We build special vehicles and robots to order for police and army customers, mostly one machine per order. Several bomb squads want a tracked bomb disposal robot with an arm and a gripper, driven by radio from a safe distance.

1. Volume is about 40 a year. This is a premium product: reliability counts for more than price.
2. It must pass along aircraft and train aisles, so it may be 610 mm wide at most. With everything folded that folds, and without the arm, it may be 1,100 mm long, to turn on stair landings.
3. It climbs stairs with 200 mm risers at up to 40 degrees, and drives at 2.5 km/h or more on the level.
4. It lifts 23 kg at full stretch straight ahead. The gripper reaches the floor 1,100 mm ahead of the tracks, and a shelf 1,600 mm up.
5. The gripper takes objects up to 250 mm across, and can unscrew a cap without letting go.
6. A camera at least 1,300 mm up looks into cars and over the work. It comes down for the van by hand, without tools.
7. It carries two of the squads' recoilless disruptor barrels: 25.4 mm outside diameter, 750 mm long, 1.3 kg each. They stay dead until armed both at the robot and by the operator.
8. It runs on 24 V for 2 hours. Batteries are changed in the field without tools, and travel as ordinary freight.
9. One stop ends all motion. Nothing may drop, and the operator must still see.
10. It works in rain and is hosed down afterwards: IP65.
11. Ready to go, with both barrels, it weighs no more than 135 kg, the limit of our van ramps.
12. We are a sheet-metal and machining shop. There is money for two simple moulds and no other hard tooling, and fitters build each robot by hand.

---

**Loads first**

I design for 121 kg with barrels. At 40 degrees the tracks must pull 121 × 9.81 × sin 40° = 763 N. The load at full stretch hangs 1,463 mm from the shoulder: 23 × 9.81 × 1.463 = 330 N m, and the arm's own weight brings that to an estimated 484 N m.

**Decisions**

1. **A riser higher than the axle.** The hubs stand 130 mm high, so a 200 mm riser meets the track above its axle and gives it nothing to climb. A fixed raised nose would solve only that, and would use up length. I choose four tracked flippers, 275 mm from axle to axle. Lowered by 11 degrees, until their tips touch the ground, they stretch the support from 720 to 1,260 mm, which spans four stair edges at 311 mm spacing. Folded along the tracks, their tips clear each other by 15 mm.

2. **610 mm shared out.** From the middle: hull to 160 mm, main track 166 to 241, flipper belt 245 to 290, flipper arm to 300, hub cap to 304, the tip axle's screw to 304.3. The hull gets what is left.

3. **Two motions through one hub.** A 7075 sleeve in two 45 × 75 × 16 bearings carries the main wheel and the flipper's wheel. A 28.575 mm shaft passes through it on needle bearings and swings both flippers of an axle. Separate drives for all four would double motors and gear cases, and no need asks a pair to twist.
   - Lifting half the robot at the flippers' tips takes 60.5 × 9.81 × 0.275 = 163 N m, and an estimated 195 with the upper arm upright and the forearm level ahead.
   - Motor, planetary gear and 40:1 worm give 0.33 × 43 × 40 × 0.38 = 216 N m.
   - A cone clutch protects them: 2 × 12,000 N × 0.075 × 0.0359 m / sin 15° = 250 N m.

4. **Track motors longer than half the hull.** Each is 215 mm long, and the hull is 310 mm wide inside, so two can't lie end to end. The left motor drives the rear hub and the right one the front hub. The cross shaft occupies the hub's centre, so a chain joins motor and sleeve, 11 to 19 teeth. It gives 1.6 × 25 × 19/11 × 0.87 = 60 N m a side; the slope alone asks 763 × 0.1145 / 2 = 44, which leaves 16 for the tracks' friction on their rails and shoes.

5. **23 kg without falling on its nose.** On its tracks alone the robot would tip at an estimated 15 kg at full stretch. A counterweight at the rear hubs would need 8 × 1.418 / 0.72 = 16 kg just to reach 23 kg, and would break the mass limit. The front flippers, lowered by 11 degrees, move the tipping line from 360 to 630 mm ahead of the middle, which raises the estimate to 47 kg, though the flippers' clutch slips at about 33. The controller keeps to a load chart and holds these flippers down until the load is drawn in.

6. **Slim joints that hold.** A worm wheel alone, scaled from the flippers' for 484 N m, would need a case reaching about 120 mm from the axis; the shoulder's radius is 73. Push rods can't give the elbow's 260 degrees. Each pitch joint therefore has a strain-wave set behind a 32:1 worm. The worm holds the joint and lets the motor lie along the link: the shoulder's is 110 mm long, and the arm is 98 wide. The shoulder's set reduces by 160:1 and gives 0.27 × 32 × 160 × 0.44 = 608 N m, of which its gears bear 586 on average. One of 120:1, no smaller, would turn a third faster but give only 456. The driver limits the current so that these gears see 750 at most.

   | Joint | Asked (estimate), N m | Rated | Peak |
   |---|---|---|---|
   | Shoulder | 484 | 580 | 750 |
   | Elbow | 288 | 280 | 445 |
   | Wrist | 97 | 110 | 180 |

   Each fork runs on the output bearing on one side and a 15 × 28 × 7 bearing on the other. At the forearm's waist two plates, 44 × 6.35 mm, are sized for 240 N m: 240,000 / (2 × 2,049) = 59 MPa.

7. **Turning the arm.** The flippers' worm and clutch, with a smaller motor, turn the turret in a crossed-roller ring with 85 N m. That moves the loaded, stretched arm on a side slope of up to 8 degrees (484 × sin 8° = 67) and leaves 18 for friction.

8. **A grip that turns for ever.** One worm between two wheels closes both jaws equally. Parallel links, 139 mm long, keep the pads square. Each pad presses with 8 × 27 × 0.33 / 2 / 0.139 = 256 N. The fingers reach 87 mm past their pivots, for round objects of 250. The wider the links open, the harder they would press, and a load on the fingers' tips could bring the follower links to about 430 of the 500 MPa at which they yield. So the driver's current limit falls as the jaws open, and holds each pad to 325 N. A hollow actuator with a slip ring rolls the claw endlessly with 20 N m, enough for 23 kg held 88 mm off its axis.

9. **An eye above the work.** A camera on the arm would lose the overview whenever the arm moves. Three telescoping tubes carry it instead. Thumb screws hold the stages and a pull pin locks the mast upright or folded.

10. **Power that can be cut.** Four sealed 12 V, 13 Ah lead-acid blocks form two 24 V packs. Lithium would be lighter, but doesn't travel as ordinary freight. One contactor cuts all motors; brakes or self-locking worms then hold every powered axis. Cameras and logic are fed from ahead of it. The barrels' outputs need a key on the deck and the operator's arming switch; at rest, relays cut and short both leads.

11. **Cables past moving joints.** The harness rises through the turret's hollow spindle and loops outside the pitch joints. A clip beside the shoulder's axis keeps the loop there nearly constant.

**What the shop makes**

- Hull: laser-cut, bent and welded 5052. The hub bores are cut in line after welding, since welding moves them.
- Plates: laser-cut 6061, with bearing seats bored afterwards.
- Arm links: shells and covers milled from plate, which carry gears and bearings without castings.
- Sleeves, hubs and short shafts: turned. The cross shafts are sawn from ground shafting. Keys, hexagons, reamed dowels and screwed flanges carry the large torques.
- Main and flipper wheels: acetal, turned and drilled with pockets for the tracks' lugs. The tip wheels are turned from 6061.
- Tracks and flipper belts: rubber cured over aramid cord. These take the two moulds.
- Bought: motors, strain-wave sets, worm wheels, bearings, chains, encoders, radio, cameras, batteries.

**Order of assembly, and service**

1. Weld, bore and coat the hull.
2. Put the flipper drives in by the battery hatch and pass the cross shafts through.
3. Fit track motors, drivers, hubs and chains.
4. Lay both wheels into each loose track, slide them onto their sleeves, raise the tension shoe and close the side panel.
5. Shim and key the flippers; fit and tension their belts.
6. Fit electronics, batteries and lid, then the front deck with its turret.
7. Close the arm's links on the bench and join them from the shoulder outwards.
8. Add claw and barrel mount, then the rear deck with the mast; zero the encoders.

With the flippers pointing away from them, the side panels come off with the flipper belts on, as their openings clear the cleats by 3 mm.

**Check against the brief**

- Width 610: met, 608.7 over the tip axles' screws, and 608.9 with the shafts' float of 0.1 a side. The hub caps are 4 mm thick; with 5 they would take up 609.9 and leave nothing for the float.
- Length 1,100: met, 984 from track studs to tail camera.
- Stairs: to be tested. The drive torque covers the slope; the tracks' friction, grip and balance are open.
- Speed: met, 3.0 km/h by calculation.
- 23 kg at full stretch: met by calculation, with the front flippers down; the lift is to be tested. The shoulder carries it continuously, the elbow not without a pause: with the forearm level it turns at 288 N m, 3 % over its rating, though within its peak. Its motor gives 0.19 × 32 × 120 × 0.44 = 321, and its gears' rating is a mean over their travel. With a fifth of that travel empty, at 66 N m, the mean is ∛(0.8 × 288³ + 0.2 × 66³) = 268. The controller keeps this mean, and at 280 lets the elbow lift no more until it has turned empty. Sideways the chart allows only 7 kg at full stretch, and the flippers can't raise the robot with a load.
- Reach: met, about 1,290 ahead on the floor and 1,881 up with the claw upright. At a shelf 1,600 up the claw must point upwards by at least 23 degrees.
- Gripper: met by calculation. It opens to 302. A round object of 250, held crosswise with its back to the claw's nose, has its middle 276 + 125 = 401 mm from the wrist, and the pads then reach to 233 + 89 + 85 = 407. Fingers 40 mm shorter would take round objects only up to about 210. At 250 a load hangs 8 mm farther out than reckoned above, which adds 2 N m at shoulder, elbow and wrist. Holding 23 kg needs friction of 0.45 at the pads, so a greasy load may slip. For grease I assume 0.1, at which the pads hold 2 × 256 × 0.1 / 9.81 = 5 kg; what greased pads hold has to be tested. Above 5 kg the controller lifts only with the claw level or pointing upwards and one finger beneath the load, which on the floor has to be tipped onto it first.
- Unscrewing: met without barrels. With them, the claw rolls all round only with its jaws shut or the wrist bent clear.
- Camera: met, axis at 1,445; taken down without tools.
- Barrels: clamps bored 25.4; the firing circuit is to be tested.
- 2 hours: to be tested. 624 Wh, three quarters usable at this rate, allows a mean of about 230 W.
- Battery change and freight: met with the mast upright and the arm clear of the lid; one knob, one wing nut, two handles.
- Stop: the circuit provides for it; to be tested.
- IP65: to be tested.
- Mass 135: met by estimate at 121 kg. That is above my budget of 109.6.
- Tooling: met, two moulds. Price: not costed.
- Reliability: not shown. The lives of tracks, chains, worm sets and bearings have to be worked out, and then proved by an endurance run before release.
- 40 a year: open until the hours of machining and fitting for each robot are added up.
- Radio: the squads have to name their safe distance; range and stop are then to be tested over it.

**Before the claw lifts a live load**

The controller's limits for grip, shoulder and elbow have to be set and tried with a dead load, and greased pads have to show that they hold 5 kg. Both hold up its release.

design.py (build123d, millimetres) builds the pieces and their assembly, and ends with product, the parts list, where each made piece names the folder of its shop programs. Its other words: bodies: what moves as one, the first standing still; joins: how the copies of a body hold; joints: a tree, each at 0 in the pose drawn; stops: copies that meet at the end of a range; loops: pins that close a linkage; couples: gears, screws, belts and cables; rolls: how it runs on the floor; cables: drawn only; order: each copy with the way it comes from, and how far; show: about six seconds of the product at work; along: threaded on before the wire is fixed; yearly: how many are made in a year; spec: the ratings, loads, sizes and flows of such a product; drives: what moves each axis; tools: tool points with their payload; tolerances: datums, sizes and fits that matter, by piece. Part 1 of 7:

FILE: design.py
"""Tracked bomb disposal robot: two main tracks, four flippers, a turret arm with claw and a telescopic camera mast."""

import math
from collections import namedtuple
from contextlib import contextmanager
from functools import cache

from build123d import *


CUT = Mode.SUBTRACT
UP, DOWN, PX, NX, PY, NY = (0, 0, 1), (0, 0, -1), (1, 0, 0), (-1, 0, 0), (0, 1, 0), (0, -1, 0)
CENTRE = [(0, 0)]


def polar(radius, angle):
    return radius * math.cos(math.radians(angle)), radius * math.sin(math.radians(angle))


def ring(d, count, start=0):
    return [polar(d / 2, start + 360 * k / count) for k in range(count)]


def grid(xs, ys):
    return [(x, y) for x in xs for y in ys]


def both(v):
    return -v, v


def shifted(points, dx, dy):
    return [(x + dx, y + dy) for x, y in points]


def swung(points, angle):
    return [polar(math.hypot(x, y), math.degrees(math.atan2(y, x)) + angle) for x, y in points]


def at_z(z, points):
    return [(x, y, z) for x, y in points]


def at_y(y, points):
    return [(x, y, z) for x, z in points]


def at_x(x, points):
    return [(x, y, z) for y, z in points]


# ---------------------------------------------------------------- stock and standards
T16, T14, T11, T5, T6, T8, T10, T13, T16P = 1.52, 1.9, 3.04, 4.76, 6.35, 7.94, 9.53, 12.7, 15.88  # sheet and plate
PITCH = {3: 0.5, 4: 0.7, 5: 0.8, 6: 1, 8: 1.25, 10: 1.5}
CLEAR = {3: 3.4, 4: 4.5, 5: 5.5, 6: 6.6, 8: 9, 10: 11}
CAP_HEAD = {3: (5.5, 2.5), 4: (7, 3), 5: (8.5, 4), 6: (10, 5), 8: (13, 6), 10: (16, 8)}  # ISO 4762: head, key
LOW_HEAD = {3: (5.7, 2), 4: (7.6, 2.5), 5: (9.5, 3), 6: (10.5, 4), 8: (14, 5)}  # ISO 7380: head, key
NUT_FLATS = {5: 8, 6: 10, 8: 13, 10: 16}
NUT_HEIGHT, HEX_HEAD = {5: 4.7, 6: 5.2, 8: 6.8}, {6: 4, 8: 5.3}
BEARINGS = {"6009": (45, 75, 16), "7004": (20, 42, 12), "3202": (15, 35, 16), "3000": (10, 26, 12), "6900": (10, 22, 6), "6902": (15, 28, 7),
            "6802": (15, 24, 5), "6804": (20, 32, 7), "6810": (50, 65, 7), "6814": (70, 90, 10), "6815": (75, 95, 10)}
SEATS = {number: round(outside - (0.02 if outside > 30 else 0.01), 2) for number, (_, outside, _) in BEARINGS.items()}  # N7; M7 for the small ones
SLIP_SEATS = {number: round(outside + 0.01, 2) for number, (_, outside, _) in BEARINGS.items()}  # H7, for an outer ring that stands still between two shoulders
JOURNALS = {number: round(bore + 0.01, 2) for number, (bore, _, _) in BEARINGS.items()}  # k5
BONDED_JOURNALS = {number: round(bore - 0.03, 2) for number, (bore, _, _) in BEARINGS.items()}  # where no anvil can back a press, it slides in with retaining compound
FAR_JOURNALS = {**JOURNALS, "6900": BONDED_JOURNALS["6900"]}  # of the worms; the arm worm's far bearing lies in a blind seat
RING_RELIEF = 15.5  # a blind seat's floor clears the inner ring of a 6900
SEALS = {"Sleeve seal": (52, 75, 8), "Shaft seal": (28.575, 34.925, 4), "Arm seal": (80, 95, 5), "Wrist seal": (55, 65, 5), "Claw seal": (15, 21, 3)}
PORT, PORT_PITCH, PORT_TAIL = 12, 1, 8  # M12 x 1 tails of cameras, lamps, lasers and sockets
PANEL_HOLES, PANEL_NUTS, PANEL_NUT_T = {12: 12.2, 16: 16.3}, {12: (17, PORT_PITCH), 16: (20, 1.5)}, 3  # nuts: across flats, pitch
BONDED_SEALS, BONDED_SEAL_T, SLOT_SEAL = {4: 8, 5: 10, 6: 11, 8: 14}, 1, 22  # outside diameters
DOWEL_HOLES = {d: round(d - 0.02, 2) for d in (3, 6)}  # reamed tight for ISO 2338 m6
CLINCH_HOLE, GLUE_GAP, WASHER_M6, LARGE_WASHER_M6 = 4.2, 0.1, (12, 6.4, 1.6), (18, 6.4, 1.6)
LEAD_IN, SPACER_WALL, GRIND_STOCK = 0.5, 3.18, 0.2
CABLE_SQUEEZE = 0.4  # a sealing grommet's bore is so much under its cable

HUB_X, HUB_Z = 360, 130
FLIPPER_LENGTH, FRONT_FLIPPER, REAR_FLIPPER = 275, 11, 38  # front ones down, rear ones up
TURRET_X, SHOULDER_Z = -315, 353
UPPER_LENGTH, FORE_LENGTH, CLAW_LENGTH = 480, 590, 458
UPPER_ANGLE, FORE_ANGLE, CLAW_ANGLE = 98.5, 181.5, 162
MAST_X, MAST_Y, MAST_PIVOT_Z, HEAD_Z, TILT_RISE, CAMERA_DIP = 338, -103, 345, 1312, 133, 21

# ---------------------------------------------------------------- hull; a side's frame has x along it, y up, z outward
HULL_X, HULL_HALF, FLOOR_Z, WALL_TOP, CHIN = 430, 160, 60, 222, 38
HULL_INNER, FLOOR_TOP, RIM_TOP = HULL_HALF - T5, FLOOR_Z + T11, WALL_TOP + T8
WELD_LAND = 4
BAY_X, BULKHEAD_FRAME, BULKHEAD_SILL = (-136, 180), 20, 8  # the battery bay lies between two bulkheads
HATCH_HALF, BATTERY_HATCH_HALF = 138, 143
FRONT_HATCH, BATTERY_HATCH, REAR_HATCH = (-408, -178), (-142, 250), (292, 408)
FRONT_DECK, LID, REAR_DECK = (-HULL_X, -157), (-154, 264), (268, HULL_X)
FRONT_DECK_TOP, REAR_DECK_TOP, LID_TOP, LID_HALF = RIM_TOP + T8, RIM_TOP + T5, 270, 149
DECK_SCREW_OFFSET = 7


def deck_screws(hatch, count, end_y):
    x0, x1 = hatch[0] - DECK_SCREW_OFFSET, hatch[1] + DECK_SCREW_OFFSET
    return grid([x0 + (x1 - x0) * k / (count - 1) for k in range(count)], both(HATCH_HALF + DECK_SCREW_OFFSET)) + grid((x0, x1), both(end_y))


FRONT_DECK_SCREWS, REAR_DECK_SCREWS = deck_screws(FRONT_HATCH, 4, 55), deck_screws(REAR_HATCH, 3, 50)
CORD_D, CORD_OFFSET, CORD_CORNER, GROOVE_WIDE, GROOVE_DEEP = 3, 16.5, 9.5, 4.2, 2.3  # the cord runs outside the screws
LID_GASKET, LID_SQUEEZE = 6, 2
LID_HIGH = LID_TOP - RIM_TOP - LID_GASKET + LID_SQUEEZE
END_PORTS = [(y, 180) for y in (-45, 0, 45)]
TOW_EYES, TOW_EYE = grid(both(143), (135,)), (36, 20, 13)  # DIN 580 M8: the ring's outside and inside, and the thread's length
KNOB_X, TIE_ROD, COUPLING_NUT, LID_RIB, LID_RIB_GAP = 60, 200, 24, 25, 16
STOP_AT, SWITCH_AT, KEY_SWITCH_AT, VENT_AT = (312, 52), (360, -2), (355, 50), (350, 105)
GLANDS_AT, OUTPUTS_AT = [(308, -42), (392, -42)], [(392, 20 + 23 * k) for k in range(3)]

# ---------------------------------------------------------------- batteries and electronics
BLOCK = (151, 98, 95)  # 12 V 13 Ah lead-acid block
PACK_X, PACK_Y, PACK_LONG, PACK_WIDE, PACK_WALL, PACK_HIGH, PACK_SKIRT = 22, 63, 310, 105, 92, 108, 32
PACK_SCREWS, PACK_RELIEF = grid(both(100), (83,)), 3.5
PACK_PLUG_SCREWS, PACK_FUSE_SCREWS, PACK_HANDLE_SCREWS = grid((125,), both(10)), grid((80,), both(18)), grid(both(50), (0,))
PACK_LEAD_X, PACK_LEAD_D, PACK_LEAD_HOLE, BLOCK_GAP, BATTERY_BAR = 98, 5, 14, 1.6, (54, 15)
TRAY_HALF, TRAY_WALL, TRAY_LONG, TRAY_SCREWS = 118.5, 72, 300, [(-90, 0), (140, 0)]
# The hull's two axis boards stand before the bay and face it: with the packs out their plugs go straight in, and with the packs in they have 50 of room.
BOARD_PLATE_X, BOARD_PLATE, BOARD_PLATE_SCREWS, HULL_BOARDS = -198, (43, 184, 72), grid((33,), both(60)), grid(both(46), (42,))
STANDOFFS, BOARD_BOSS, BOARD_T = {"Axis board": 8, "Power board": 10}, 5, 1.6
AXIS_BOARD, AXIS_BOARD_HOLES = (86, 50), grid(both(34), both(19))
BRIDGES_X, BRIDGES_Y, DIODES_X, DIODES_Y, DIODE_HIGH = 30, (-9, 18), 15.5, (2.5, 13.5), 2.5  # an axis board's bridges, and their diodes on its underside
POWER_BOARD, POWER_BOARD_HOLES, POWER_BOARD_AT = (120, 80), grid(both(55), both(35)), (268, -68)
AXIS_PLUGS = {"supply": (0, 19.5), "motor A": (-23, 19.5), "motor B": (23, 19.5), "brake A": (-11.3, 20), "brake B": (11.3, 20),
              "CAN": (-28, -11.4), "encoders A": (-16.1, -21.2), "encoders B": (16.1, -21.2), "onward": (39.2, 6.5), "camera": (-40.2, 0)}
POWER_PLUGS = {"battery": (53, -6.6), "contactor": (43, -13.8), "coil": (53, 19.25), "CAN": (-23, -7), "arm": (-25, 24), "outputs": (32, 34), "barrels": (43.5, 34), "key switch": (8, -35),
               **{f"branch {k + 1}": (-53, 16 * k - 24) for k in range(4)},
               **{name: (9 * k - 24.75, 34) for k, name in enumerate(("computer", "Ethernet switch", "video encoder", "radio", "cameras and lamps", "stop button"))}}
SHELF_X, SHELF_Y, PILLAR, PILLARS_AT = (205, 405), (-128, 45), 95, grid((300, 380), (-118, 35))
SHELF_Z = FLOOR_TOP + PILLAR
SHELF_UNITS = {"Computer": ((248, 10), (80, 58, 32)), "Contactor": ((368, -85), (50, 40, 42)),
               "Ethernet switch": ((368, -38), (58, 38, 20)), "Video encoder": ((330, 6), (64, 36, 20)), "Track fuse block": ((385, 6), (36, 40, 24))}
DRIVERS = {"Track driver": ((104, 70, 24), (75, 128), grid(both(44), both(27))),  # size, place on the hull's side, screws
           "Flipper driver": ((80, 50, 20), (-75, 128), grid(both(32), both(17)))}

# ---------------------------------------------------------------- hubs; z is the distance from the hull's middle
HOUSING_SPIGOT, HOUSING_FLANGE, HOUSING_SCREWS, HOUSING_END = 84, 112, ring(100, 6), 203
HOUSING_BORE = HOUSING_SPIGOT + 0.05
HUB_BEARING_Z, HOUSING_O_RING, HOUSING_GROOVE = (150, 178), (80, 2.5), (80.4, 155.3, 158.45)
O_RING_LEAD, O_RING_LEAD_ANGLE = 1.5, 30  # the bore's mouth is 85.8, and the ring stands at 85.4 on its groove
SLEEVE_Z, SLEEVE_FLANGE_Z, SLEEVE_D, SLEEVE_CLIP_Z = (131.5, 266), (221, 229), 45, 136
SHAFT_D, NEEDLE_D, NEEDLE_SEAT, NEEDLE_LONG = 28.575, 34.925, 34.89, 19.05
WHEEL_SCREWS = ring(72, 6)
TRACK_Z, TRACK_WIDE, WHEEL_WIDE, WHEEL_R, TRACK_BAND, CLEAT_HIGH, CLEATS = 203.5, 75, 71, 111, 7, 11, 36
LUG, POCKETS, POCKET_D, LANE = (17, 12, 10), 12, 20.5, (20, 19)  # a lug's foot, tip and height; the shoe's lane is so wide and deep
CORD_T, CORD_COVER = 1, 3  # the cord ply lies on the pitch line; it stands on the mould's floor, and rubber covers its outer edge
WHEEL_WEB, WHEEL_RIM = 10, 11
CROWN_Z, CROWN_R = 281, 500
STUD_SPACING, STUD_D, STUD_HEAD, STUD_LONG, STUD_PILOT = 48, 4, 9, 8, 3
MOTOR_AT, MOTOR_FACE_Z, MOTOR_SCREWS, MOTOR_LEGS = (241.8, 112), 118, ring(62, 4, 45), [(0, 38), (0, -38), (-38, 0)]
MOUNT_HALF, DRAW_SCREW = 45, (14, 143)  # a screw through the bulkhead holds the motor's mount against the chain's pull
CHAIN_PITCH, CHAIN_ROLLER, CHAIN_LINKS, CHAIN_Z, BIG_TEETH, SMALL_TEETH = 12.7, 8.51, 34, 140, 19, 11  # ISO 606 08B-1
CHAIN_INSIDE, CHAIN_PLATES, CHAIN_PINS, CHAIN_HIGH, TOOTH_WIDE = 7.75, 14.5, 17, 11.8, 7.2  # the connecting link's clip goes on the motor's side
MOTOR_SHAFT_D, MOTOR_KEY, MOTOR_KEY_SUNK, MOTOR_KEY_Z, SPROCKET_SCREW_Z = 19, (6, 6, 20), 3.5, 133, 129.5  # DIN 6885
PANEL_Z, PANEL_X, PANEL_Y, PANEL_SCREWS = 235, 285, (65, 247), grid(both(165), (105, 130, 205))
PANEL_PLAY = 3  # round the cleats of the flippers' belts, so that the panel comes off with them on
RAIL_X, RAIL_SCREWS = 255, grid((-170, 0, 170), (76,))
JACK_BLOCK_SCREWS, STRAP_SCREW = [(0, 180), (0, 205)], [(0, 106)]
JACKS, JACK_LONG, JACK_BLOCK_Y, SHOE_X, SHOE_BOTTOM = grid(both(17), (TRACK_Z - 20, TRACK_Z + 20)), 120, (195, 215), 85, 257

# ---------------------------------------------------------------- flippers; x runs to the tip, y to the ground
BELT_Z, BELT_WIDE, BELT_BAND, BELT_CLEAT, BELT_CLEATS = 267.5, 45, 5, 7, 20
BELT_LUG, BELT_LUGS, BELT_POCKETS, BELT_POCKET_D, BELT_LANE = (12, 8.5, 6), 35, 22, 13.5, (13, 6.5)  # as for the main track
TIP_SLOT, TIP_HEAD, TIP_JACK_X, TIP_JACK_SCREW_Y = (-12, 5), 30, (-40, -28), 9  # back to lift the belt on, forward to tension it
FLIPPER_WHEEL_R, TIP_R, TIP_WIDE, SPOKES = 110, 65.5, 30, 6
ARM_Z, ARM_HUB_R, CAP_D, CAP_T, CAP_SCREWS = 292, 55, 70, 4, ring(54, 6, 30)
SHAFT_END = ARM_Z + T8
ARM_DOWELS = ring(54, 3)  # they carry the arm's torque: at the clutch's 250 N m each is sheared with 110 MPa and bears with 75
THRUST_WASHER, SHIMS, END_FLOAT = (44, 29, 2), (42, 30, 1.5), 0.1  # each pack of shims is made up to the welded hull's width, from 0 to 3
SHIM_Z = SLEEVE_Z[1] + THRUST_WASHER[2] + END_FLOAT
BELT_LEAN = math.degrees(math.asin((FLIPPER_WHEEL_R - TIP_R) / FLIPPER_LENGTH))
SKID_MIDDLE, SKID_LONG, SKID_DEEP, SKID_SCREWS = 144, 130, 22, grid(both(36), (-14,))
KEY_WIDE, KEY_HIGH, KEY_LONG, CLUTCH_KEY_LONG, KEY_SUNK, HUB_KEY_Z = 8, 7, 28, 40, 4, 284.5  # DIN 6885, two in each hub

# ---------------------------------------------------------------- worm sets: module, teeth, worm's pitch diameter, face width
BIG_SET, ARM_SET, CLAW_SET = (2.5, 40, 30, 20), (1.25, 32, 15, 10), (1.5, 27, 18, 12.5)
WORM_HALVES = {BIG_SET: 14, ARM_SET: 9, CLAW_SET: 8}  # half of each thread's length
BACKLASH = 0.1  # times the module


def centres(worm_set):
    return (worm_set[0] * worm_set[1] + worm_set[2]) / 2


# Flipper and turret drives: the origin is the wheel's middle, the worm lies at +y, its motor at +x, the wall at +z
DRIVE_WALL, CARRIER_X, CARRIER_HALF, CARRIER_BACK, CARRIER_R, CARRIER_FRONT = 45, (-48, 46), 26.5, -27, 58, 23
CARRIER_FEET = grid(both(38), (centres(BIG_SET) - 16, centres(BIG_SET) + 16))
CARRIER_MOTOR_SCREWS, CARRIER_EARS = grid(both(22.5), both(22.5)), grid(both(44), (-42,))  # a straight key passes the flippers' flat motor
CARRIER_LID_SCREWS = grid(both(24), (85,)) + CARRIER_EARS
BIG_WORM_BEARINGS, WHEEL_ROOM, CLUTCH_BEARING_Z, GREASE_PLUG_X = (-43, 33), (110, 11.5), 11, 29.5
END_CAP, END_CAP_SPOT = (30, 4), 40  # a cap seals the hole through which an anvil backs the far bearing while the worm is pressed in
WORM_KEY, WORM_KEY_Z = (4, 4, 14, 2.5), 9  # DIN 6885: width, height, length, depth in the motor's shaft; its middle, from the motor's face
WORM_KEYWAY, KEYWAY_RELIEF = (7.8, 16.5), 5  # from the axis, and from the motor's face; the blind keyway runs out into a hole for the chips
CLUTCH_SEAT, CLUTCH_D, CLUTCH_Z, CLUTCH_FLATS = 45, 70, (-25, 20.5), 40
CONE_D, CONE_ANGLE, CONE_GAP, CONE_END = 74, 15, 1.5, 11  # the wheel is clamped between two cones, which run in its grease
LOCK_NUT_HIGH, DISC_T, DISC_FITTED = 10, 3.5, 3.95  # 4.8 high when free, the disc presses with 12 kN: at a friction of 0.075 the cones slip at 250 N m
RING_ENCODER, RING_ENCODER_SCREWS, ENCODER_COLLAR, ENCODER_SET_Z = (54, 17), ring(45, 2), (38, 27), -23.5
ENCODER_Z = CARRIER_BACK - T5

# ---------------------------------------------------------------- turret
SLEW_RING, SLEW_OUTER_SCREWS, SLEW_INNER_SCREWS = (55, 120, 15), ring(105, 8, 22.5), ring(65, 8, 22.5)
SPINDLE_FLANGE, SPINDLE_DOWELS = 9, ring(65, 2, 90)  # as high as the V-ring is fitted
TURRET_TAIL, TURRET_NOSE, TAIL_NEAR = 150, 55, 54
TURRET_PLATE_Z = FRONT_DECK_TOP + SLEW_RING[2] + SPINDLE_FLANGE
CHEEK_R, NEAR_CHEEK_SCREW_X, FAR_CHEEK_SCREW_X = 58, (-33, -18, 18, 33), (-45, -26, 26, 45)
CHEEK_DOWEL_X, STOP_X, STOP_HALF, STOP_HIGH = both(47), (-115, -94), 24, 33
STOP_SCREWS = grid((sum(STOP_X) / 2,), both(14))
CHEEK_CLIP_X = 36  # a clip holds the trunk cable beside the shoulder's axis, so that its loop needs nearly one length in every pose
JUNCTION, JUNCTION_X, JUNCTION_SCREWS = (66, 80, 24), 113, grid(both(26), both(33))

# ---------------------------------------------------------------- arm; a link's x runs to the next joint, z to the left side
ARM_HALF, FORK_GAP, NEAR_WALL, FAR_WALL, SHELL_WALL = 49, 1.5, 5, 4, 3.5
UPPER_DEPTH, SHOULDER_R, ELBOW_R, WRIST_R, BLEND = 40, 73, 59, 50, 40
FORE_HALF = ARM_HALF + FORK_GAP
WRIST_HALF = FORE_HALF + FORK_GAP
SHOULDER_NEAR = 59
# Cup-type strain wave sets of sizes 40, 32 and 25: the circular spline, the flexspline with its boss, and the output's bearing, seal and screws
WaveSet = namedtuple("WaveSet", "d lid front thick pilot circle m cup boss boss_t boss_bore boss_circle boss_m bearing seal hub_circle hub_m")
WAVE_SETS = {"Shoulder": WaveSet(135, 135, 34, 17, 110, 120, 6, 102, 64, 4, 32, 50, 10, "6815", "Arm seal", 60, 8),
             "Elbow": WaveSet(110, 113, 28, 14, 90, 100, 5, 82, 52, 3.2, 26, 40, 8, "6815", "Arm seal", 60, 8),
             "Wrist": WaveSet(85, 85, 24, 10, 67, 75, 4, 62, 40, 3, 20, 30, 6, "6810", "Wrist seal", 40, 5)}
SPLINE_SCREWS, WAVE_LID, WAVE_BORE, WAVE_LONG, BEARING_LIP = 16, 5, 14, 16, 1.5
BOSS_RING_T, BOSS_RING_EDGE = 4, 1  # a ring as wide as the flexspline's boss, with a round edge, keeps the screws' heads off the diaphragm
HUB_PILOT, CASE_Z, CASE_END, WHEEL_POCKET, CASE_SCREW_GRIP = 24, (-15, 13), 67, 46, 25.4
CASE_SCREWS, CASE_MOTOR_SCREWS = [polar(29, a) for a in (160, 230, 300, 10)], grid(both(22), both(9))
CASE_TURNS, ARM_WORM_BEARINGS, ARM_WORM_SCREW = {"Shoulder": -15, "Elbow": 165, "Wrist": 171}, (-21, 60), 54
ARM_WHEEL_BORE, ARM_WHEEL_END, WAVE_BEARINGS_Z = 12, 9, (-11.5, 10)
WHEEL_KEY, WAVE_KEY = (4, 4, 12, 2.5), (5, 5, 14, 3)  # DIN 6885: width, height, length, depth in the shaft
UPPER_BOSSES, UPPER_DOWELS, UPPER_BOARD_X, UPPER_PORTS, PORT_Z = (105, 240, 375), [(-70.3, 0), (295, -34)], 172, (200, 335), -22
BOSS_INSET, DOWEL_D = 6, 2
HARNESS_D, TRUNK_D, BRANCH_D, GROMMET_HOLES = 11, 10, 6, {10: 16, 6: 12.7}  # cables through the turret, along the arm and to wrist and mount
FORE_TOP, FORE_BOTTOM, FORE_BOX_X, SPINE_X, SPINE_DEEP = -52, 32, 335, 66, 22
FORE_BOSSES, FORE_BOARDS_X, FORE_PORT_X = (392, 480), (392, 480), 425
NOSE_THICKER, FORE_DOWEL_X, FORE_DOWEL_INSET = 3, 436, 3.5  # two dowels line the cover's stub up with the shell's bearing; the nose's wall is thicker for one
FORE_DOWELS = [(FORE_DOWEL_X, FORE_TOP + FORE_DOWEL_INSET), (FORE_LENGTH + WRIST_R - (SHELL_WALL + NOSE_THICKER) / 2, 0)]
FORE_DOWEL_DEEP, FORE_DOWEL_SLOT = 8, (4, 3.05)  # the cover takes the rear dowel in a slot that points at the front one
FORE_MIDDLE = (FORE_TOP + FORE_BOTTOM) / 2
MOUNT_SCREWS, NOSE_SCREWS, SPINE_SCREWS = grid((375, 410), (-30, 10)), grid((480,), (-30, 10)), grid((95, 160, 245, 315), (-37,))
ENCODER_D, ENCODER_T, ENCODER_SCREWS = 44, 11, ring(36, 2)
CLIP_REACH, FORE_CLIPS, WRIST_CLIP = 7, [(75, 10), (150, -12)], (34, 26)  # a cable clip's screw stands so far from its cable's side
LEAD_BOX, LEAD_BOX_SCREWS = (80, 28, 14), grid(both(35.5), (0,))

# ---------------------------------------------------------------- twin mount, in the forearm's frame
BARREL_Y, BARREL_Z, BARREL_X, BARREL_D, BREECH_D = (-86, 34), -105, (127, 877), 25.4, 38
BREECH_FLUTES, MUZZLE_GROOVES = 10, (10, 17, 24)
MOUNT_Z = -FORE_HALF - T6
HOLDER_X, HOLDER_SCREW_Y, CLAMP_SCREW, CLAMP_GAP = (420, 455), (-86, 20), 18, 0.5
HOLDER_MIDDLE = sum(HOLDER_X) / 2
SIGHT_Z, LASER_Y, SIGHT_CAMERA_Y, SIGHT_LAMP_Y = -89, (-128, -47), -22, 1
STRAP_X, STRAP_LOW_SCREWS, STRAP_TOP_SCREWS = (362, 412), grid((375, 399), (-16,)), grid((375, 399), (-84, -68))
MOUNT_TOP, FINDER, FINDER_X, FINDER_SCREWS = -100, (50, 34, 26), 392, (378, 406)
MOUNT_BOX_AT = (329, -45)

# ---------------------------------------------------------------- wrist and claw, in the wrist's frame
BLOCK_X, BLOCK_HALF, BLOCK_SCREWS, CHEEK_BACK = (96, 138), 35, grid((107, 128), both(24)), -52
ROLL_D, ROLL_X, ROLL_CASE_SCREWS, ROLL_FLANGE_SCREWS, SLIP_RING_D = 62, (101, 141), ring(46, 4, 45), ring(34, 6), 12.5
SLIP_RING_LONG, SLIP_RING_END = 26, 29  # the case, and with its rotor
ROLL_LEAD_AT, CHEEK_BUSH_X = (0, 20), 87
CAN_END, CAN_BORE, CAN_RIM, CAN_LEAD_X, CLAW_SPIGOT = 203, 56, (74, 12), 155, 70
CLAW_SCREWS, JAW_MOTOR_SCREWS = [polar(32, a) for a in (60, 120, 240, 300)], [polar(24, a) for a in (75, 105, 255, 285)]
CLAW_PIVOT, FOLLOWER_SHIFT, LINK_END, JAW_OPEN = (233, centres(CLAW_SET)), (-22, 27), (138, -18), 80
DRIVE_KNUCKLE, FOLLOWER_KNUCKLE = (45, 30, 22), (38, 25, 15)  # where each link is cranked, and how deep it is there
CLAW_HALF, CLAW_PARTING, FOLLOWER_SLOT, LINK_Z = 20, 15, 5, 20.3
CLAW_POCKET, CLAW_WALL, CLAW_FLOOR, CLAW_WORM_WAY, CLAW_BEARING_X = 46, 3, 9.1, 22, 252  # the gear case
CLAW_LID_SCREWS, NOSE_CAP_SCREWS, NOSE_HALF, NOSE_RECESS = [(213, 11.5), (257, 42)], grid(both(14.5), both(10.5)), 19, (19, 5.5)
CLAW_BUSH, WHEEL_HUB_HALF, WHEEL_HEX, LINK_HEX, LINK_PILOT = (15, 17, 7.5, 23), 8, 15.875, 12.7, 12.5  # the bush's bore, outside, length and flange
WHEEL_HEX_PLAY, LINK_HEX_PLAY = 0.12, 0.08  # across the flats
SCREW_SHOULDER, SHOULDER_SUNK = (8, 10), 3  # ISO 7379
FINGER_PIVOT = (CLAW_PIVOT[0] + LINK_END[0], CLAW_PIVOT[1] + LINK_END[1])
PAD_X, PAD_T, PAD_GAP, LOAD_X = (370, 456), 2, 0.1, 393  # a heavy load lies well back on the pads; their front is for round objects of 250
EYE_BEND_Z, EYE_DIP, EYE_LONG, EYE_PORTS = 39, 16, 28, grid(both(13), (16,))  # camera and lamp roll with the claw, and look between its jaws at the pads

# ---------------------------------------------------------------- mast: outside, wall, foot and top of each tube
MAST_TUBES = {"Lower": (57.15, 3.175, 320, 665), "Middle": (44.45, 2.1, 615, 940), "Upper": (34.925, 2.1, 900, 1255)}
COLLAR_HIGH, COLLAR_SPIGOT, GUIDE_LONG = {"Lower": 20, "Middle": 22}, {"Lower": 30, "Middle": 20}, 20
STAGE_GROOVE, GROOVE_ENDS = (4.1, 1.2), (25, 4)  # along each inner tube, for a peg in the collar that keeps it from turning
MAST_GAP = 28.75
FOOT_Y = REAR_DECK_TOP - MAST_PIVOT_Z
FOOT_X, FOOT_HIGH, FOOT_SCREWS, FOOT_SIDE_SCREWS = (-38, 50), 20, grid((-26, 38), both(18)), (-8, 24)
MAST_R = MAST_TUBES["Lower"][0] / 2
LOCK_PIN_D = 10
MAST_STOPS = [(MAST_R + T6, 45), (-34, -MAST_R - T6)]
MAST_STOP_HOLE = 6.1  # a stop's screw fits cheeks and stop closely, so that the mast can't push it aside
MAST_PIN, FOLDED_PIN = (-MAST_R - LOCK_PIN_D / 2, 66), (-34, MAST_R + LOCK_PIN_D / 2)  # the pin locks the mast upright, or folded
RADIO, RADIO_AT, RADIO_SCREWS = (56, 110), (76, 73), [(0, -40), (0, 40)]
TAIL_BAR_AT, AERIAL_SHELF_Y, AERIAL_SCREWS, AERIALS_X, AERIAL_Z = (128, 87), 90, grid((-12, 18), (65,)), (-41, 73), -80
HEAD_X, HEAD_Y, HEAD_HIGH, HEAD_LID_SCREWS, HEAD_SIDE_SCREWS = 40, 42, 42, grid(both(35), both(37)), grid(both(16), (10, 33))
PAN_TEETH, PAN_PINION_TEETH, PAN_GEAR_Z, PAN_GEAR_WIDE = 31, 17, 3.5, 6  # module 1
PAN_CENTRES = (PAN_TEETH + PAN_PINION_TEETH) / 2
HEAD_MOTOR_T, HEAD_MOTOR_SCREWS = 21, grid(both(10), (-20,))
TILT_BOX_HALF, TILT_BOX_TOP, TILT_BOX_DEEP, TILT_R, TILT_FLOOR = 31, 98, 28, 24, 5
TILT_COVER_SCREWS = grid(both(26), (5, 86))
CAMERA, CAMERA_X, CAMERA_CORNER, CAMERA_WALL, BEZEL_T = 57.15, (-44, 84), 9.5, 3.175, 8
TRUNNION_SCREWS, ZOOM_SCREWS, HEAD_LAMP = ring(27, 3, 90), ring(24, 2), (10, 41)
LAMP_LEAD_AT, TUBE_LEAD_HOLE = (60, HEAD_LAMP[0], CAMERA / 2), 6.5
CORD, CORD_HOLE, HEAD_LEAD = 5.5, 9, 3  # the coiled cord, and the leads in the head


# ================================================================ sketches and features
def outline(*corners):
    """A polygon through (x, y) or (x, y, corner radius)."""
    points, turns = [Vector(c[0], c[1]) for c in corners], []
    for k, p in enumerate(points):
        r = corners[k][2] if len(corners[k]) > 2 else 0
        a, b = (points[k - 1] - p).normalized(), (points[(k + 1) % len(points)] - p).normalized()
        half = math.acos(a.dot(b)) / 2
        turns.append((p + a * (r / math.tan(half)), p + (a + b).normalized() * (r / math.sin(half) - r), p + b * (r / math.tan(half))) if r else (p, None, p))
    return traced(turns)


def traced(turns):
    """A face inside arcs (start, middle, end) and the straight lines between them."""
    edges = []
    for (start, middle, end), (following, _, _) in zip(turns, turns[1:] + turns[:1]):
        if middle is not None:
            edges.append(Edge.make_three_point_arc(start, middle, end))
        if (following - end).length > 1e-5:
            edges.append(Edge.make_line(end, following))
    face = Face(Wire(edges))
    return Sketch([face if face.normal_at().Z > 0 else -face])


def rectangle(xs, ys, r=0):
    return outline((xs[0], ys[0], r), (xs[1], ys[0], r), (xs[1], ys[1], r), (xs[0], ys[1], r))


def contacts(circles):
    """Where a cord, led anticlockwise round circles (x, y, r), meets each, and the angle that it wraps. A negative r is a hollow."""
    normals = []
    for (x0, y0, r0), (x1, y1, r1) in zip(circles, circles[1:] + circles[:1]):
        normals.append(math.degrees(math.atan2(y1 - y0, x1 - x0) - math.acos((r0 - r1) / math.hypot(x1 - x0, y1 - y0))))
    return [(normals[k - 1], (normals[k] - normals[k - 1]) % 360 - 360 * (c[2] < 0)) for k, c in enumerate(circles)]


def wrap(*circles, grow=0):
    circles = [(x, y, r + grow) for x, y, r in circles]
    return traced([[Vector(x, y) + Vector(*polar(r, start + f * sweep)) for f in (0, 0.5, 1)] for (x, y, r), (start, sweep) in zip(circles, contacts(circles))])


def stations(circles, grow, count, first):
    """Even steps round a belt's pitch line, from the angle first on its first wheel: x, y and the outward direction."""
    circles = [(x, y, r + grow) for x, y, r in circles]
    wraps, runs = contacts(circles), []
    for k, ((x, y, r), (start, sweep)) in enumerate(zip(circles, wraps)):
        nx, ny, nr = circles[(k + 1) % len(circles)]
        runs += [(r * math.radians(sweep), x, y, r, start, True), (math.sqrt((nx - x) ** 2 + (ny - y) ** 2 - (nr - r) ** 2), x, y, r, start + sweep, False)]
    total, found = sum(run[0] for run in runs), []
    for k in range(count):
        s = (circles[0][2] * math.radians((first - wraps[0][0]) % 360) + total * k / count) % total
        for length, x, y, r, angle, curved in runs:
            if s <= length:
                angle += math.degrees(s / r) if curved else 0
                p = Vector(x, y) + Vector(*polar(r, angle)) + Vector(*polar(0 if curved else s, angle + 90))
                found.append((p.X, p.Y, angle))
                break
            s -= length
    return found


def folded(t, *path):
    """The section of a sheet that lies to the left of path, bent with an inside radius of one thickness."""
    points, right, left = [Vector(*p) for p in path], [], []
    ways = [(b - a).normalized() for a, b in zip(points, points[1:])]
    for k, p in enumerate(points):
        a, b = ways[max(k - 1, 0)], ways[min(k, len(ways) - 1)]
        q = p + Vector(-a.Y - b.Y, a.X + b.X) * (t / (1 + a.dot(b)))
        radii = (0, 0) if k in (0, len(ways)) else (2 * t, t) if a.cross(b).Z > 0 else (t, 2 * t)
        right.append((p.X, p.Y, radii[0]))
        left.append((q.X, q.Y, radii[1]))
    return outline(*right, *left[::-1])


def slab(sketch, z0, z1, mode=Mode.ADD):
    """A sketch in x, y, extruded from z0 to z1."""
    extrude(Plane.XY.offset(z0) * sketch, z1 - z0, dir=UP, mode=mode)


def slab_x(sketch, x0, x1, mode=Mode.ADD):
    """A sketch in y, z, extruded from x0 to x1."""
    extrude(Plane.YZ.offset(x0) * sketch, x1 - x0, dir=PX, mode=mode)


def slab_y(sketch, y0, y1, mode=Mode.ADD):
    """A sketch in x, z, extruded from y0 to y1."""
    extrude(Plane.XZ.offset(-y0) * sketch, y1 - y0, dir=PY, mode=mode)


def turned(*corners, mode=Mode.ADD):
    """A section through (diameter, z) or (diameter, z, chamfer), revolved about z."""
    points, section = [Vector(c[0] / 2, c[1]) for c in corners], []
    for k, p in enumerate(points):
        neighbours = (points[k - 1], points[(k + 1) % len(points)])
        section += [p + (q - p).normalized() * corners[k][2] for q in neighbours] if len(corners[k]) > 2 else [p]
    revolve(Plane.XZ * outline(*[(p.X, p.Y) for p in section]), Axis.Z, mode=mode)


def tube(outside, bore, z0, z1):
    turned((bore, z0), (outside, z0), (outside, z1), (bore, z1))


def rods(d, points, way, length, mode=Mode.ADD):
    with Locations(*[Plane(p, z_dir=way) for p in points]):
        Cylinder(d / 2, length, align=(Align.CENTER, Align.CENTER, Align.MIN), mode=mode)


def holes(d, points, way, depth):
    rods(d, points, way, depth, CUT)


def cones(d, points, way, depth, angle=45):
    with Locations(*[Plane(p, z_dir=way) for p in points]):
        Cone(d / 2, d / 2 - depth * math.tan(math.radians(angle)), depth, align=(Align.CENTER, Align.CENTER, Align.MIN), mode=CUT)


def seats(d, points, way, depth):
    """Bores with a lead-in."""
    holes(d, points, way, depth)
    cones(d + 2 * LEAD_IN, points, way, LEAD_IN)


def tapped(m, points, way, depth):
    """Blind threads: the core hole runs on under the tap."""
    holes(m, points, way, depth)
    holes(m - PITCH[m], points, way, depth + 2 * PITCH[m])


def countersunk(m, points, way, depth):
    holes(CLEAR[m], points, way, depth)
    cones(2.24 * m + 0.1, points, way, (2.24 * m + 0.1 - CLEAR[m]) / 2)


def counterbored(m, points, way, depth, recess):
    holes(CLEAR[m], points, way, depth)
    holes(CAP_HEAD[m][0] + 1, points, way, recess)


def hexagon(flats, z0, z1, mode=Mode.ADD, corner=0):
    slab(outline(*ring(flats / math.cos(math.radians(30)), 6, corner)), z0, z1, mode)


def keyways(z0, z1):
    """Broached in a bore that fits the cross shaft, toward +x and -x."""
    slab(rectangle(both(SHAFT_D / 2 + KEY_HIGH - KEY_SUNK + 0.3), both(KEY_WIDE / 2)), z0, z1, CUT)


def keyseat(radius, z, sunk=KEY_SUNK, long=KEY_LONG, wide=KEY_WIDE, sides=(1,), corner=None):
    """Milled in a shaft, toward +x, or toward both sides."""
    for side in sides:
        slab_x(rectangle(both(wide / 2), (z - long / 2, z + long / 2), corner or wide / 2), *sorted((side * (radius - sunk), side * (radius + 1))), CUT)


def pan(long, wide, high, t, relief):
    """A sheet with four walls bent up, and reliefs at the corners."""
    x, y = long / 2, wide / 2
    slab_y(folded(t, (-x, high), (-x, 0), (x, 0), (x, high)), relief - y, y - relief)
    slab_x(folded(t, (-y, high), (-y, 0), (y, 0), (y, high)), relief - x, x - relief)


def tooth_half(module, teeth, radius, shift=0):
    """Half the angle that an involute tooth of 20 degrees takes up at a radius."""
    r, pressure = module * teeth / 2, math.radians(20)
    involute = lambda a: math.tan(a) - a
    return math.degrees(((math.pi / 2 - BACKLASH) * module + 2 * shift * math.tan(pressure)) / (2 * r) + involute(pressure) - involute(math.acos(min(r * math.cos(pressure) / radius, 1))))


def gear_outline(module, teeth):
    """One tooth lies on +x."""
    r = module * teeth / 2
    tip, root = r + module, r - 1.22 * module
    foot, turns = max(r * math.cos(math.radians(20)), root), []
    flank = (foot, (foot + tip) / 2, tip)
    for k in range(teeth):
        point = lambda q, side: Vector(*polar(q, 360 * k / teeth + side * tooth_half(module, teeth, q)))
        turns += [(point(root, -1), None, point(root, -1))] * (root < foot)
        turns += [[point(q, -1) for q in flank], [point(q, 1) for q in flank[::-1]]]
        turns += [(point(root, 1), None, point(root, 1))] * (root < foot)
    return traced(turns)


def worm_wheel_section(worm_set, z):
    """Away from the middle plane the teeth follow the worm round: they rise, and lean by its lead."""
    module, teeth, d, _ = worm_set
    r = module * teeth / 2
    root, tip = centres(worm_set) - math.sqrt((d / 2 + 1.22 * module) ** 2 - z * z), r + 1.4 * module
    shift, lean = math.hypot(d / 2, z) - d / 2, math.degrees(module / 2 * math.atan(2 * z / d) / r)
    flank = (root, (root + tip) / 2, tip)
    point = lambda k, q, side: Vector(*polar(q, lean + 360 * k / teeth + side * tooth_half(module, teeth, q, shift)))
    return Pos(0, 0, z) * traced([[point(k, q, side) for q in flank[::-side]] for k in range(teeth) for side in both(1)])


def worm_teeth(worm_set):
    """The throated rim of a worm wheel, right-handed, about z = 0."""
    module, _, d, wide = worm_set
    loft([worm_wheel_section(worm_set, z) for z in (-wide / 2, 0, wide / 2)])
    Torus(centres(worm_set), d / 2 - module, mode=CUT)


def worm_thread(worm_set, half):
    """A single right-hand thread from z = -half to half; its groove crosses +x at z = 0."""
    module, _, d, _ = worm_set
    lead, root, tip = math.pi * module, d / 2 - 1.25 * module, d / 2 + 1.2 * module
    wide = lambda r: lead / 4 + (r - d / 2) * math.tan(math.radians(20))
    section = Plane.XZ * outline((root, -wide(root)), (tip, -wide(tip)), (tip, wide(tip)), (root, wide(root)))
    groove = Solid.sweep(section.face(), Edge.make_helix(lead, lead, d / 2), is_frenet=True)
    rods(d + 2 * module, [(0, 0, -half)], UP, 2 * half)
    turns = math.ceil(half / lead + 0.4)
    for k in range(-turns, turns):
        add(Pos(0, 0, k * lead) * groove, mode=CUT, clean=False)


# ================================================================ standard parts
@cache
def make_screw(standard, m, length):
    with BuildPart() as part:
        shank = [(0, -length), (m, -length, 0.1 * m)]
        if standard == "ISO4762":
            turned(*shank, (m, 0), (CAP_HEAD[m][0], 0), (CAP_HEAD[m][0], m, 0.08 * m), (0, m))
            hexagon(CAP_HEAD[m][1], 0.45 * m, m, CUT)
        elif standard == "ISO7380":
            head = LOW_HEAD[m][0]
            turned(*shank, (m, 0), (head, 0), (head, 0.08 * m), (0.88 * head, 0.27 * m), (0.68 * head, 0.44 * m), (0.46 * head, 0.55 * m), (0, 0.55 * m))
            hexagon(LOW_HEAD[m][1], 0.2 * m, m, CUT)
        elif standard == "ISO4017":
            turned(*shank, (m, 0), (0, 0))
            hexagon(NUT_FLATS[m], 0, HEX_HEAD[m])
        elif standard == "ISO10642":
            turned(*shank, (m, -0.62 * m), (2.24 * m, 0), (0, 0))
            hexagon(LOW_HEAD[m][1], -0.44 * m, 0, CUT)
        else:
            turned(*shank, (m, 0), (0, 0))
            hexagon(m / 2, -0.4 * length, 0, CUT)
    return part.part


@cache
def make_nut(standard, m):
    with BuildPart() as part:
        hexagon(NUT_FLATS[m], 0, m / 2 if standard == "ISO4035" else NUT_HEIGHT[m])
        if standard == "ISO7040":
            foot, top = NUT_HEIGHT[m], NUT_HEIGHT[m] + 0.3 * m
            turned((0, foot), (0.94 * NUT_FLATS[m], foot), (0.8 * NUT_FLATS[m], top), (0, top))
        holes(m, at_z(0, CENTRE), UP, 2 * m)
    return part.part


@cache
def make_plain_nut(m, flats, high):
    """Panel nuts and the coupling nut."""
    with BuildPart() as part:
        hexagon(flats, 0, high)
        holes(m, at_z(0, CENTRE), UP, high)
    return part.part


@cache
def make_clinch_nut():
    """The flush kind: it lies within the sheet."""
    with BuildPart() as part:
        tube(CLINCH_HOLE + 0.03, 3, 0, 1.5)
    return part.part


@cache
def make_o_ring(bore, cord):
    with BuildPart() as part:
        Torus((bore + cord) / 2, cord / 2)
    return part.part


@cache
def make_wing_nut():
    with BuildPart() as part:
        turned((8, 0), (16, 0), (12.8, 10.4), (8, 10.4))
        for side in both(1):
            slab_y(outline((6 * side, 3), (20 * side, 14, 2), (20 * side, 20.8, 3), (11 * side, 20.8, 2), (6 * side, 9)), -1.6, 1.6)
    return part.part


@cache
def make_dowel(d, length):
    with BuildPart() as part:
        turned((0, 0), (d, 0, d / 10), (d, length, d / 10), (0, length))
    return part.part


@cache
def make_ring(outside, bore, thick):
    """Washers, needle cups and spacers."""
    with BuildPart() as part:
        tube(outside, bore, 0, thick)
    return part.part


@cache
def make_circlip(outside, bore, thick):
    with BuildPart() as part:
        tube(outside, bore, 0, thick)
        slab(rectangle((-outside, 0), both(2)), 0, thick, CUT)
    return part.part


@cache
def make_bearing(number, which):
    bore, outside, wide = BEARINGS[number]
    split = bore + 0.32 * (outside - bore)
    race = lambda d: [(d, 0.3 * wide), (d + 0.2 * wide, 0.5 * wide), (d, 0.7 * wide)]
    with BuildPart() as part:
        if which == "inner":
            turned((bore, 0), (split, 0), *race(split), (split, wide), (bore, wide))
        else:
            shield = outside - 0.3 * (outside - bore)
            turned((split + 0.1, 0.3), *race(split + 0.1), (split + 0.1, wide - 0.3), (shield, wide - 0.3), (shield, wide), (outside, wide), (outside, 0), (shield, 0), (shield, 0.3))
    return part.part


@cache
def make_seal(name):
    bore, outside, wide = SEALS[name]
    with BuildPart() as part:
        turned((bore, 0), (outside, 0), (outside, wide), (bore + 2, wide), (bore + 2, 0.5 * wide), (bore, 0.3 * wide))
    return part.part


@cache
def make_end_cap():
    """Rubber on a steel cup; its closed face is at z = 0. It is 0.2 larger than its bore."""
    d, high = END_CAP
    with BuildPart() as part:
        turned((0, 0), (d + 0.2, 0, 0.3), (d + 0.2, high, 0.6), (d - 3, high), (d - 3, 1.2), (0, 1.2))
    return part.part


@cache
def make_key(wide, high, long, form="A"):
    """DIN 6885: form A has round ends, form B square ones."""
    with BuildPart() as part:
        slab_x(rectangle(both(wide / 2), both(long / 2), wide / 2 if form == "A" else 0), 0, high)
    return part.part


@cache
def make_standoff(long):
    with BuildPart() as part:
        tube(CLINCH_HOLE, 3, 0, long)
    return part.part


@cache
def make_pillar():
    with BuildPart() as part:
        hexagon(9, 0, PILLAR)
        holes(5, at_z(0, CENTRE), UP, 14)
        holes(5, at_z(PILLAR, CENTRE), DOWN, 14)
    return part.part


@cache
def make_gland():
    with BuildPart() as part:
        turned((9, -8), (16, -8), (16, 0), (15.2, 0), (15.2, 5.5), (21.2, 5.5), (21.2, 20), (15.2, 25), (9, 25))
        hexagon(19, 0, 3.5)
        holes(9, at_z(-8, CENTRE), UP, 33)
    return part.part


@cache
def make_grommet(cable_d):
    """It seals on its cable and on the wall of a link."""
    wall, hole, bore = SHELL_WALL, GROMMET_HOLES[cable_d], cable_d - CABLE_SQUEEZE
    with BuildPart() as part:
        turned((bore, -wall - 1.5), (hole, -wall - 1.5), (hole + 1.2, -wall), (hole, -wall), (hole, 0), (hole + 3.3, 0), (hole + 3.3, 2, 1), (cable_d + 3, 2), (cable_d + 2, 5), (bore, 5))
    return part.part

@cache
def make_cable_clip(d):
    """The cable runs along x, and the screw stands at +y."""
    screw = d / 2 + CLIP_REACH
    with BuildPart() as part:
        rods(d + 2, [(-5, 0, d / 2 + 1)], PX, 10)
        slab(rectangle(both(5), (0, screw + 5), 2), 0, 2)
        holes(d, [(-5, 0, d / 2 + 1)], PX, 10)
        holes(CLEAR[4], [(0, screw, 0)], UP, 2)
    return part.part


@cache
def make_bush(d, bore, long):
    """Flanged, for a cable's way through a wall."""
    with BuildPart() as part:
        turned((bore, -long), (d, -long, 0.4), (d, 0), (d + 3, 0), (d + 3, 1), (bore, 1, 0.4))
    return part.part


@cache
def make_claw_bush():
    """Its flange stands on z = 0."""
    bore, outside, long, flange = CLAW_BUSH
    with BuildPart() as part:
        turned((bore + 0.04, -long), (outside + 0.03, -long, 0.4), (outside + 0.03, 0), (flange, 0), (flange, 1), (bore + 0.04, 1, 0.3))
    return part.part


@cache
def make_fitting(d, long, lens=0):
    """Camera, lamp, laser, socket, vent, speaker or microphone: a round body on a threaded tail."""
    with BuildPart() as part:
        front = [(lens + 2, long), (lens, long - 1.5), (0, long - 1.5)] if lens else [(0, long)]
        turned((0, -PORT_TAIL), (PORT, -PORT_TAIL, 0.5), (PORT, 0), (d, 0), (d, long, 1), *front)
    return part.part


@cache
def make_box_unit(long, wide, high):
    """A cased module with cooling ribs, and two tapped holes underneath."""
    with BuildPart() as part:
        slab(rectangle(both(long / 2), both(wide / 2), 3), 0, high)
        with Locations((0, 0, high)), GridLocations(0, 7, 1, int(wide // 7) - 1):
            Box(long, 3, 4, mode=CUT)
        holes(4, at_z(0, unit_feet(long)), UP, 8)
    return part.part


def unit_feet(long):
    return grid(both(long / 2 - 7), (0,))


# ================================================================ motors, gear units and encoders
@cache
def make_motor(d, long, flange, screws, m, pilot, shaft, flat_motor=None):
    """The face is at z = 0 and the shaft points to +z. With a flange the screws pass through it; without, they go into the face."""
    with BuildPart() as part:
        turned((0, -long), (0.86 * d, -long, 1), (0.86 * d, -0.78 * long), (d, -0.78 * long), (d, 0), (pilot, 0), (pilot, 1), (pilot - 4, 1), (pilot - 4, 0), (0, 0))
        if flat_motor:
            wide, gear_long, motor_long = flat_motor
            turned((0, -gear_long - motor_long), (wide, -gear_long - motor_long, 2), (wide, -gear_long, 2), (0, -gear_long))
        if flange:
            slab(rectangle(both(flange[0] / 2), both(flange[1] / 2), 3), -4, 0)
        holes(CLEAR[m] if flange else m, at_z(0, screws), DOWN, 4 if flange else 2.6 * m)
        turned((0, 0), (shaft + 0.06, 0), (shaft + 0.06, -5.95), (shaft + 4, -5.95), (shaft + 4, -10.05), (0, -10.05), mode=CUT)
    return part.part


@cache
def make_motor_shaft(motor):
    """With a keyseat, a hole for a cross pin, or a flat for a set screw, toward +x."""
    d, long = MOTORS[motor][6] if motor in MOTORS else HEAD_SHAFT_D, SHAFT_LENGTHS[motor]
    with BuildPart() as part:
        turned((0, -10), (d + 3.9, -10), (d + 3.9, -6), (d, -6), (d, long, 0.4), (0, long))
        if motor == "Track motor":
            keyseat(d / 2, MOTOR_KEY_Z - MOTOR_FACE_Z, MOTOR_KEY_SUNK, MOTOR_KEY[2], MOTOR_KEY[0])
        elif motor in KEYED_MOTORS:
            keyseat(d / 2, WORM_KEY_Z, WORM_KEY[3], WORM_KEY[2], WORM_KEY[0])
        elif motor in CROSS_PINS:
            pin, _, z = CROSS_PINS[motor]
            holes(pin, [(-d, 0, z)], PX, 2 * d)
        else:
            slab(rectangle((SHAFT_FLAT, d), both(d)), 3, long, CUT)
    return part.part


MOTORS = {"Track motor": (76, 215, None, tuple(MOTOR_SCREWS), 5, 50, MOTOR_SHAFT_D),
          "Flipper motor": (44, 132, (53, 53), tuple(CARRIER_MOTOR_SCREWS), 4, 41.9, 12, (60, 70, 42)),  # a gear of 70, a flat motor of 60 x 42, and the brake
          "Turret motor": (42, 88, (53, 53), tuple(CARRIER_MOTOR_SCREWS), 4, 41.9, 12),
          "Shoulder motor": (40, 110, (52, 25), tuple(CASE_MOTOR_SCREWS), 3, 21.9, 6),
          "Elbow motor": (38, 105, (52, 25), tuple(CASE_MOTOR_SCREWS), 3, 21.9, 6),
          "Wrist motor": (32, 90, (52, 25), tuple(CASE_MOTOR_SCREWS), 3, 21.9, 6),
          "Jaw motor": (55, 54, None, tuple(JAW_MOTOR_SCREWS), 3, 21.9, 8)}
SHAFT_LENGTHS = {"Track motor": 26, "Flipper motor": 25, "Turret motor": 25, "Shoulder motor": 18, "Elbow motor": 18, "Wrist motor": 18, "Jaw motor": 16, "Head motor": 15}
KEYED_MOTORS = ("Flipper motor", "Turret motor")
CROSS_PINS = {"Jaw motor": (3, 14, 9)}  # diameter, length, distance from the motor's face
HEAD_SHAFT_D, SHAFT_FLAT = 6, 2.5


@cache
def make_head_motor():
    with BuildPart() as part:
        slab(rectangle(both(15), (-27, 13), 6), -HEAD_MOTOR_T, 0)
        rods(20, [(0, -27, -HEAD_MOTOR_T / 2)], NY, 30)
        holes(3, at_z(0, HEAD_MOTOR_SCREWS), DOWN, HEAD_MOTOR_T)
        holes(21, at_z(0, CENTRE), DOWN, 0.8)
        turned((0, 0), (6.06, 0), (6.06, -5.95), (10, -5.95), (10, -10.05), (0, -10.05), mode=CUT)
    return part.part


@cache
def make_wave_set(joint, which):
    """The face of the flexspline's boss is at z = 0, and its cup opens toward -z."""
    w = WAVE_SETS[joint]
    back = -w.front - w.thick
    with BuildPart() as part:
        if which == "spline":
            turned((w.cup + 2.1, back), (w.d, back, 0.4), (w.d, -w.front, 0.4), (w.pilot - 0.02, -w.front), (w.pilot - 0.02, 3 - w.front, 0.4), (w.cup + 2.1, 3 - w.front))
            holes(CLEAR[w.m], at_z(back, ring(w.circle, SPLINE_SCREWS)), UP, w.thick)
        elif which == "cup":
            turned((w.boss_bore, 0, 0.3), (w.boss, 0), (w.boss, 0.5 - w.boss_t), (w.cup, 0.5 - w.boss_t), (w.cup, -w.front), (w.cup + 2, -w.front), (w.cup + 2, back + 1.5),
                   (w.cup - 1, back + 1.5), (w.cup - 1, -w.boss_t), (w.boss_bore, -w.boss_t))
            holes(CLEAR[w.boss_m], at_z(0, ring(w.boss_circle, 8, 22.5)), DOWN, w.boss_t)
        else:
            bore = WAVE_BORE + 0.02
            turned((bore, back), (22, back), (22, back + 2), (w.cup - 1.1, back + 2), (w.cup - 1.1, -w.front - 2, 0.5), (26, -w.front - 2), (26, back + WAVE_LONG), (bore, back + WAVE_LONG))
            slab(rectangle((0, WAVE_BORE / 2 + 2.3), both(WAVE_KEY[0] / 2)), back, 0, CUT)
    return part.part


@cache
def make_slew_ring(which):
    bore, outside, high = SLEW_RING
    race = lambda d: [(d, 3.5), (d + 8, high / 2), (d, high - 3.5)]
    with BuildPart() as part:
        if which == "inner":
            turned((bore, 0), (80, 0), *race(80), (80, high), (bore, high, 0.5))
            holes(5, at_z(high, SLEW_INNER_SCREWS), DOWN, high)
        else:
            turned((80.1, 0), *race(80.1), (80.1, high), (outside, high, 0.5), (outside, 0, 0.5))
            counterbored(5, at_z(high, SLEW_OUTER_SCREWS), DOWN, high, 5.5)
    return part.part


@cache
def make_v_ring():
    """V-75A: its body is stretched on the spindle, and its lip is bent back by the bearing's face."""
    top = SPINDLE_FLANGE
    with BuildPart() as part:
        turned((75, top - 6.8), (80, top - 6.8), (91, -0.5), (92, 0.7), (82, top - 5.8), (87, top - 5.8), (87, top), (75, top))
    return part.part


@cache
def make_ring_encoder(which):
    d, long = RING_ENCODER
    with BuildPart() as part:
        if which == "rotor":
            bore, (collar, end) = SHAFT_D + 0.04, ENCODER_COLLAR
            turned((bore, 0), (34, 0), (34, -7), (37, -7), (37, -11), (34, -11), (34, -long - 0.5), (collar, -long - 0.5), (collar, -end, 0.5), (bore, -end))
            holes(4, [(0, 0, ENCODER_SET_Z)], PY, collar)
        else:
            turned((34.1, 0), (d, 0), (d, -long, 1), (34.1, -long), (34.1, -11.05), (37.1, -11.05), (37.1, -6.95), (34.1, -6.95))
            holes(CLEAR[3], at_z(0, RING_ENCODER_SCREWS), DOWN, long)
    return part.part


@cache
def make_joint_encoder():
    with BuildPart() as part:
        turned((0, 1), (21, 1), (21, 0), (ENCODER_D, 0), (ENCODER_D, ENCODER_T, 1.5), (0, ENCODER_T))
        holes(CLEAR[3], at_z(0, ENCODER_SCREWS), UP, ENCODER_T)
    return part.part


@cache
def make_roll_actuator(which):
    long = ROLL_X[1] - ROLL_X[0]
    with BuildPart() as part:
        if which == "case":
            turned((SLIP_RING_D + GLUE_GAP, 0), (ROLL_D, 0, 0.5), (ROLL_D, long - 3, 0.5), (50.1, long - 3), (50.1, long - 7.95), (54.1, long - 7.95), (54.1, long - 12.05), (SLIP_RING_D + GLUE_GAP, long - 12.05))
            holes(4, at_z(0, ROLL_CASE_SCREWS), UP, 9)
        else:
            turned((13, long - 12), (54, long - 12), (54, long - 8), (50, long - 8), (50, long), (HUB_PILOT - 0.05, long), (HUB_PILOT - 0.05, long + 2, 0.4), (13, long + 2))
            holes(3, at_z(long, ROLL_FLANGE_SCREWS), DOWN, 8)
    return part.part


@cache
def make_slip_ring():
    with BuildPart() as part:
        turned((0, 0), (SLIP_RING_D, 0, 0.4), (SLIP_RING_D, SLIP_RING_LONG, 0.4), (6, SLIP_RING_LONG), (6, SLIP_RING_END), (0, SLIP_RING_END))
    return part.part


def pitch_radius(teeth):
    return teeth * CHAIN_PITCH / (2 * math.pi)


CHAIN_WHEELS = [(HUB_X, HUB_Z, pitch_radius(BIG_TEETH)), (*MOTOR_AT, pitch_radius(SMALL_TEETH))]
ROLLERS = stations(CHAIN_WHEELS, 0, CHAIN_LINKS, 0)


@cache
def make_sprocket(teeth):
    r, half = pitch_radius(teeth), TOOTH_WIDE / 2
    with BuildPart() as part:
        with BuildSketch(Plane.XY.offset(CHAIN_Z)):
            Circle(r + 3.5)
            with PolarLocations(r, teeth):
                Circle(CHAIN_ROLLER / 2 + 0.1, mode=CUT)
                Polygon((-1.8, -3.9), (4.7, -6.9), (4.7, 6.9), (-1.8, 3.9), align=None, mode=CUT)
        extrude(amount=half, both=True)
        if teeth == BIG_TEETH:
            z0, z1 = SLEEVE_CLIP_Z, HUB_BEARING_Z[0]
            turned((0, z0), (60, z0), (60, z1 - 1), (54, z1 - 1), (54, z1), (0, z1))
            holes(SLEEVE_D + 0.04, [(0, 0, z0)], UP, z1 - z0)
            slab(rectangle((0, SLEEVE_D / 2 + 2.1), both(SLEEVE_KEY[0] / 2)), z0, z1, CUT)
        else:
            z0 = CHAIN_Z - 14
            rods(30, [(0, 0, z0)], UP, 14)
            holes(MOTOR_SHAFT_D + 0.02, [(0, 0, z0)], UP, 14 + half)
            slab(rectangle((0, MOTOR_SHAFT_D / 2 + 2.8), both(MOTOR_KEY[0] / 2)), z0, CHAIN_Z + half, CUT)
            holes(5, [(0, 0, SPROCKET_SCREW_Z)], PY, 16)
    return part.part
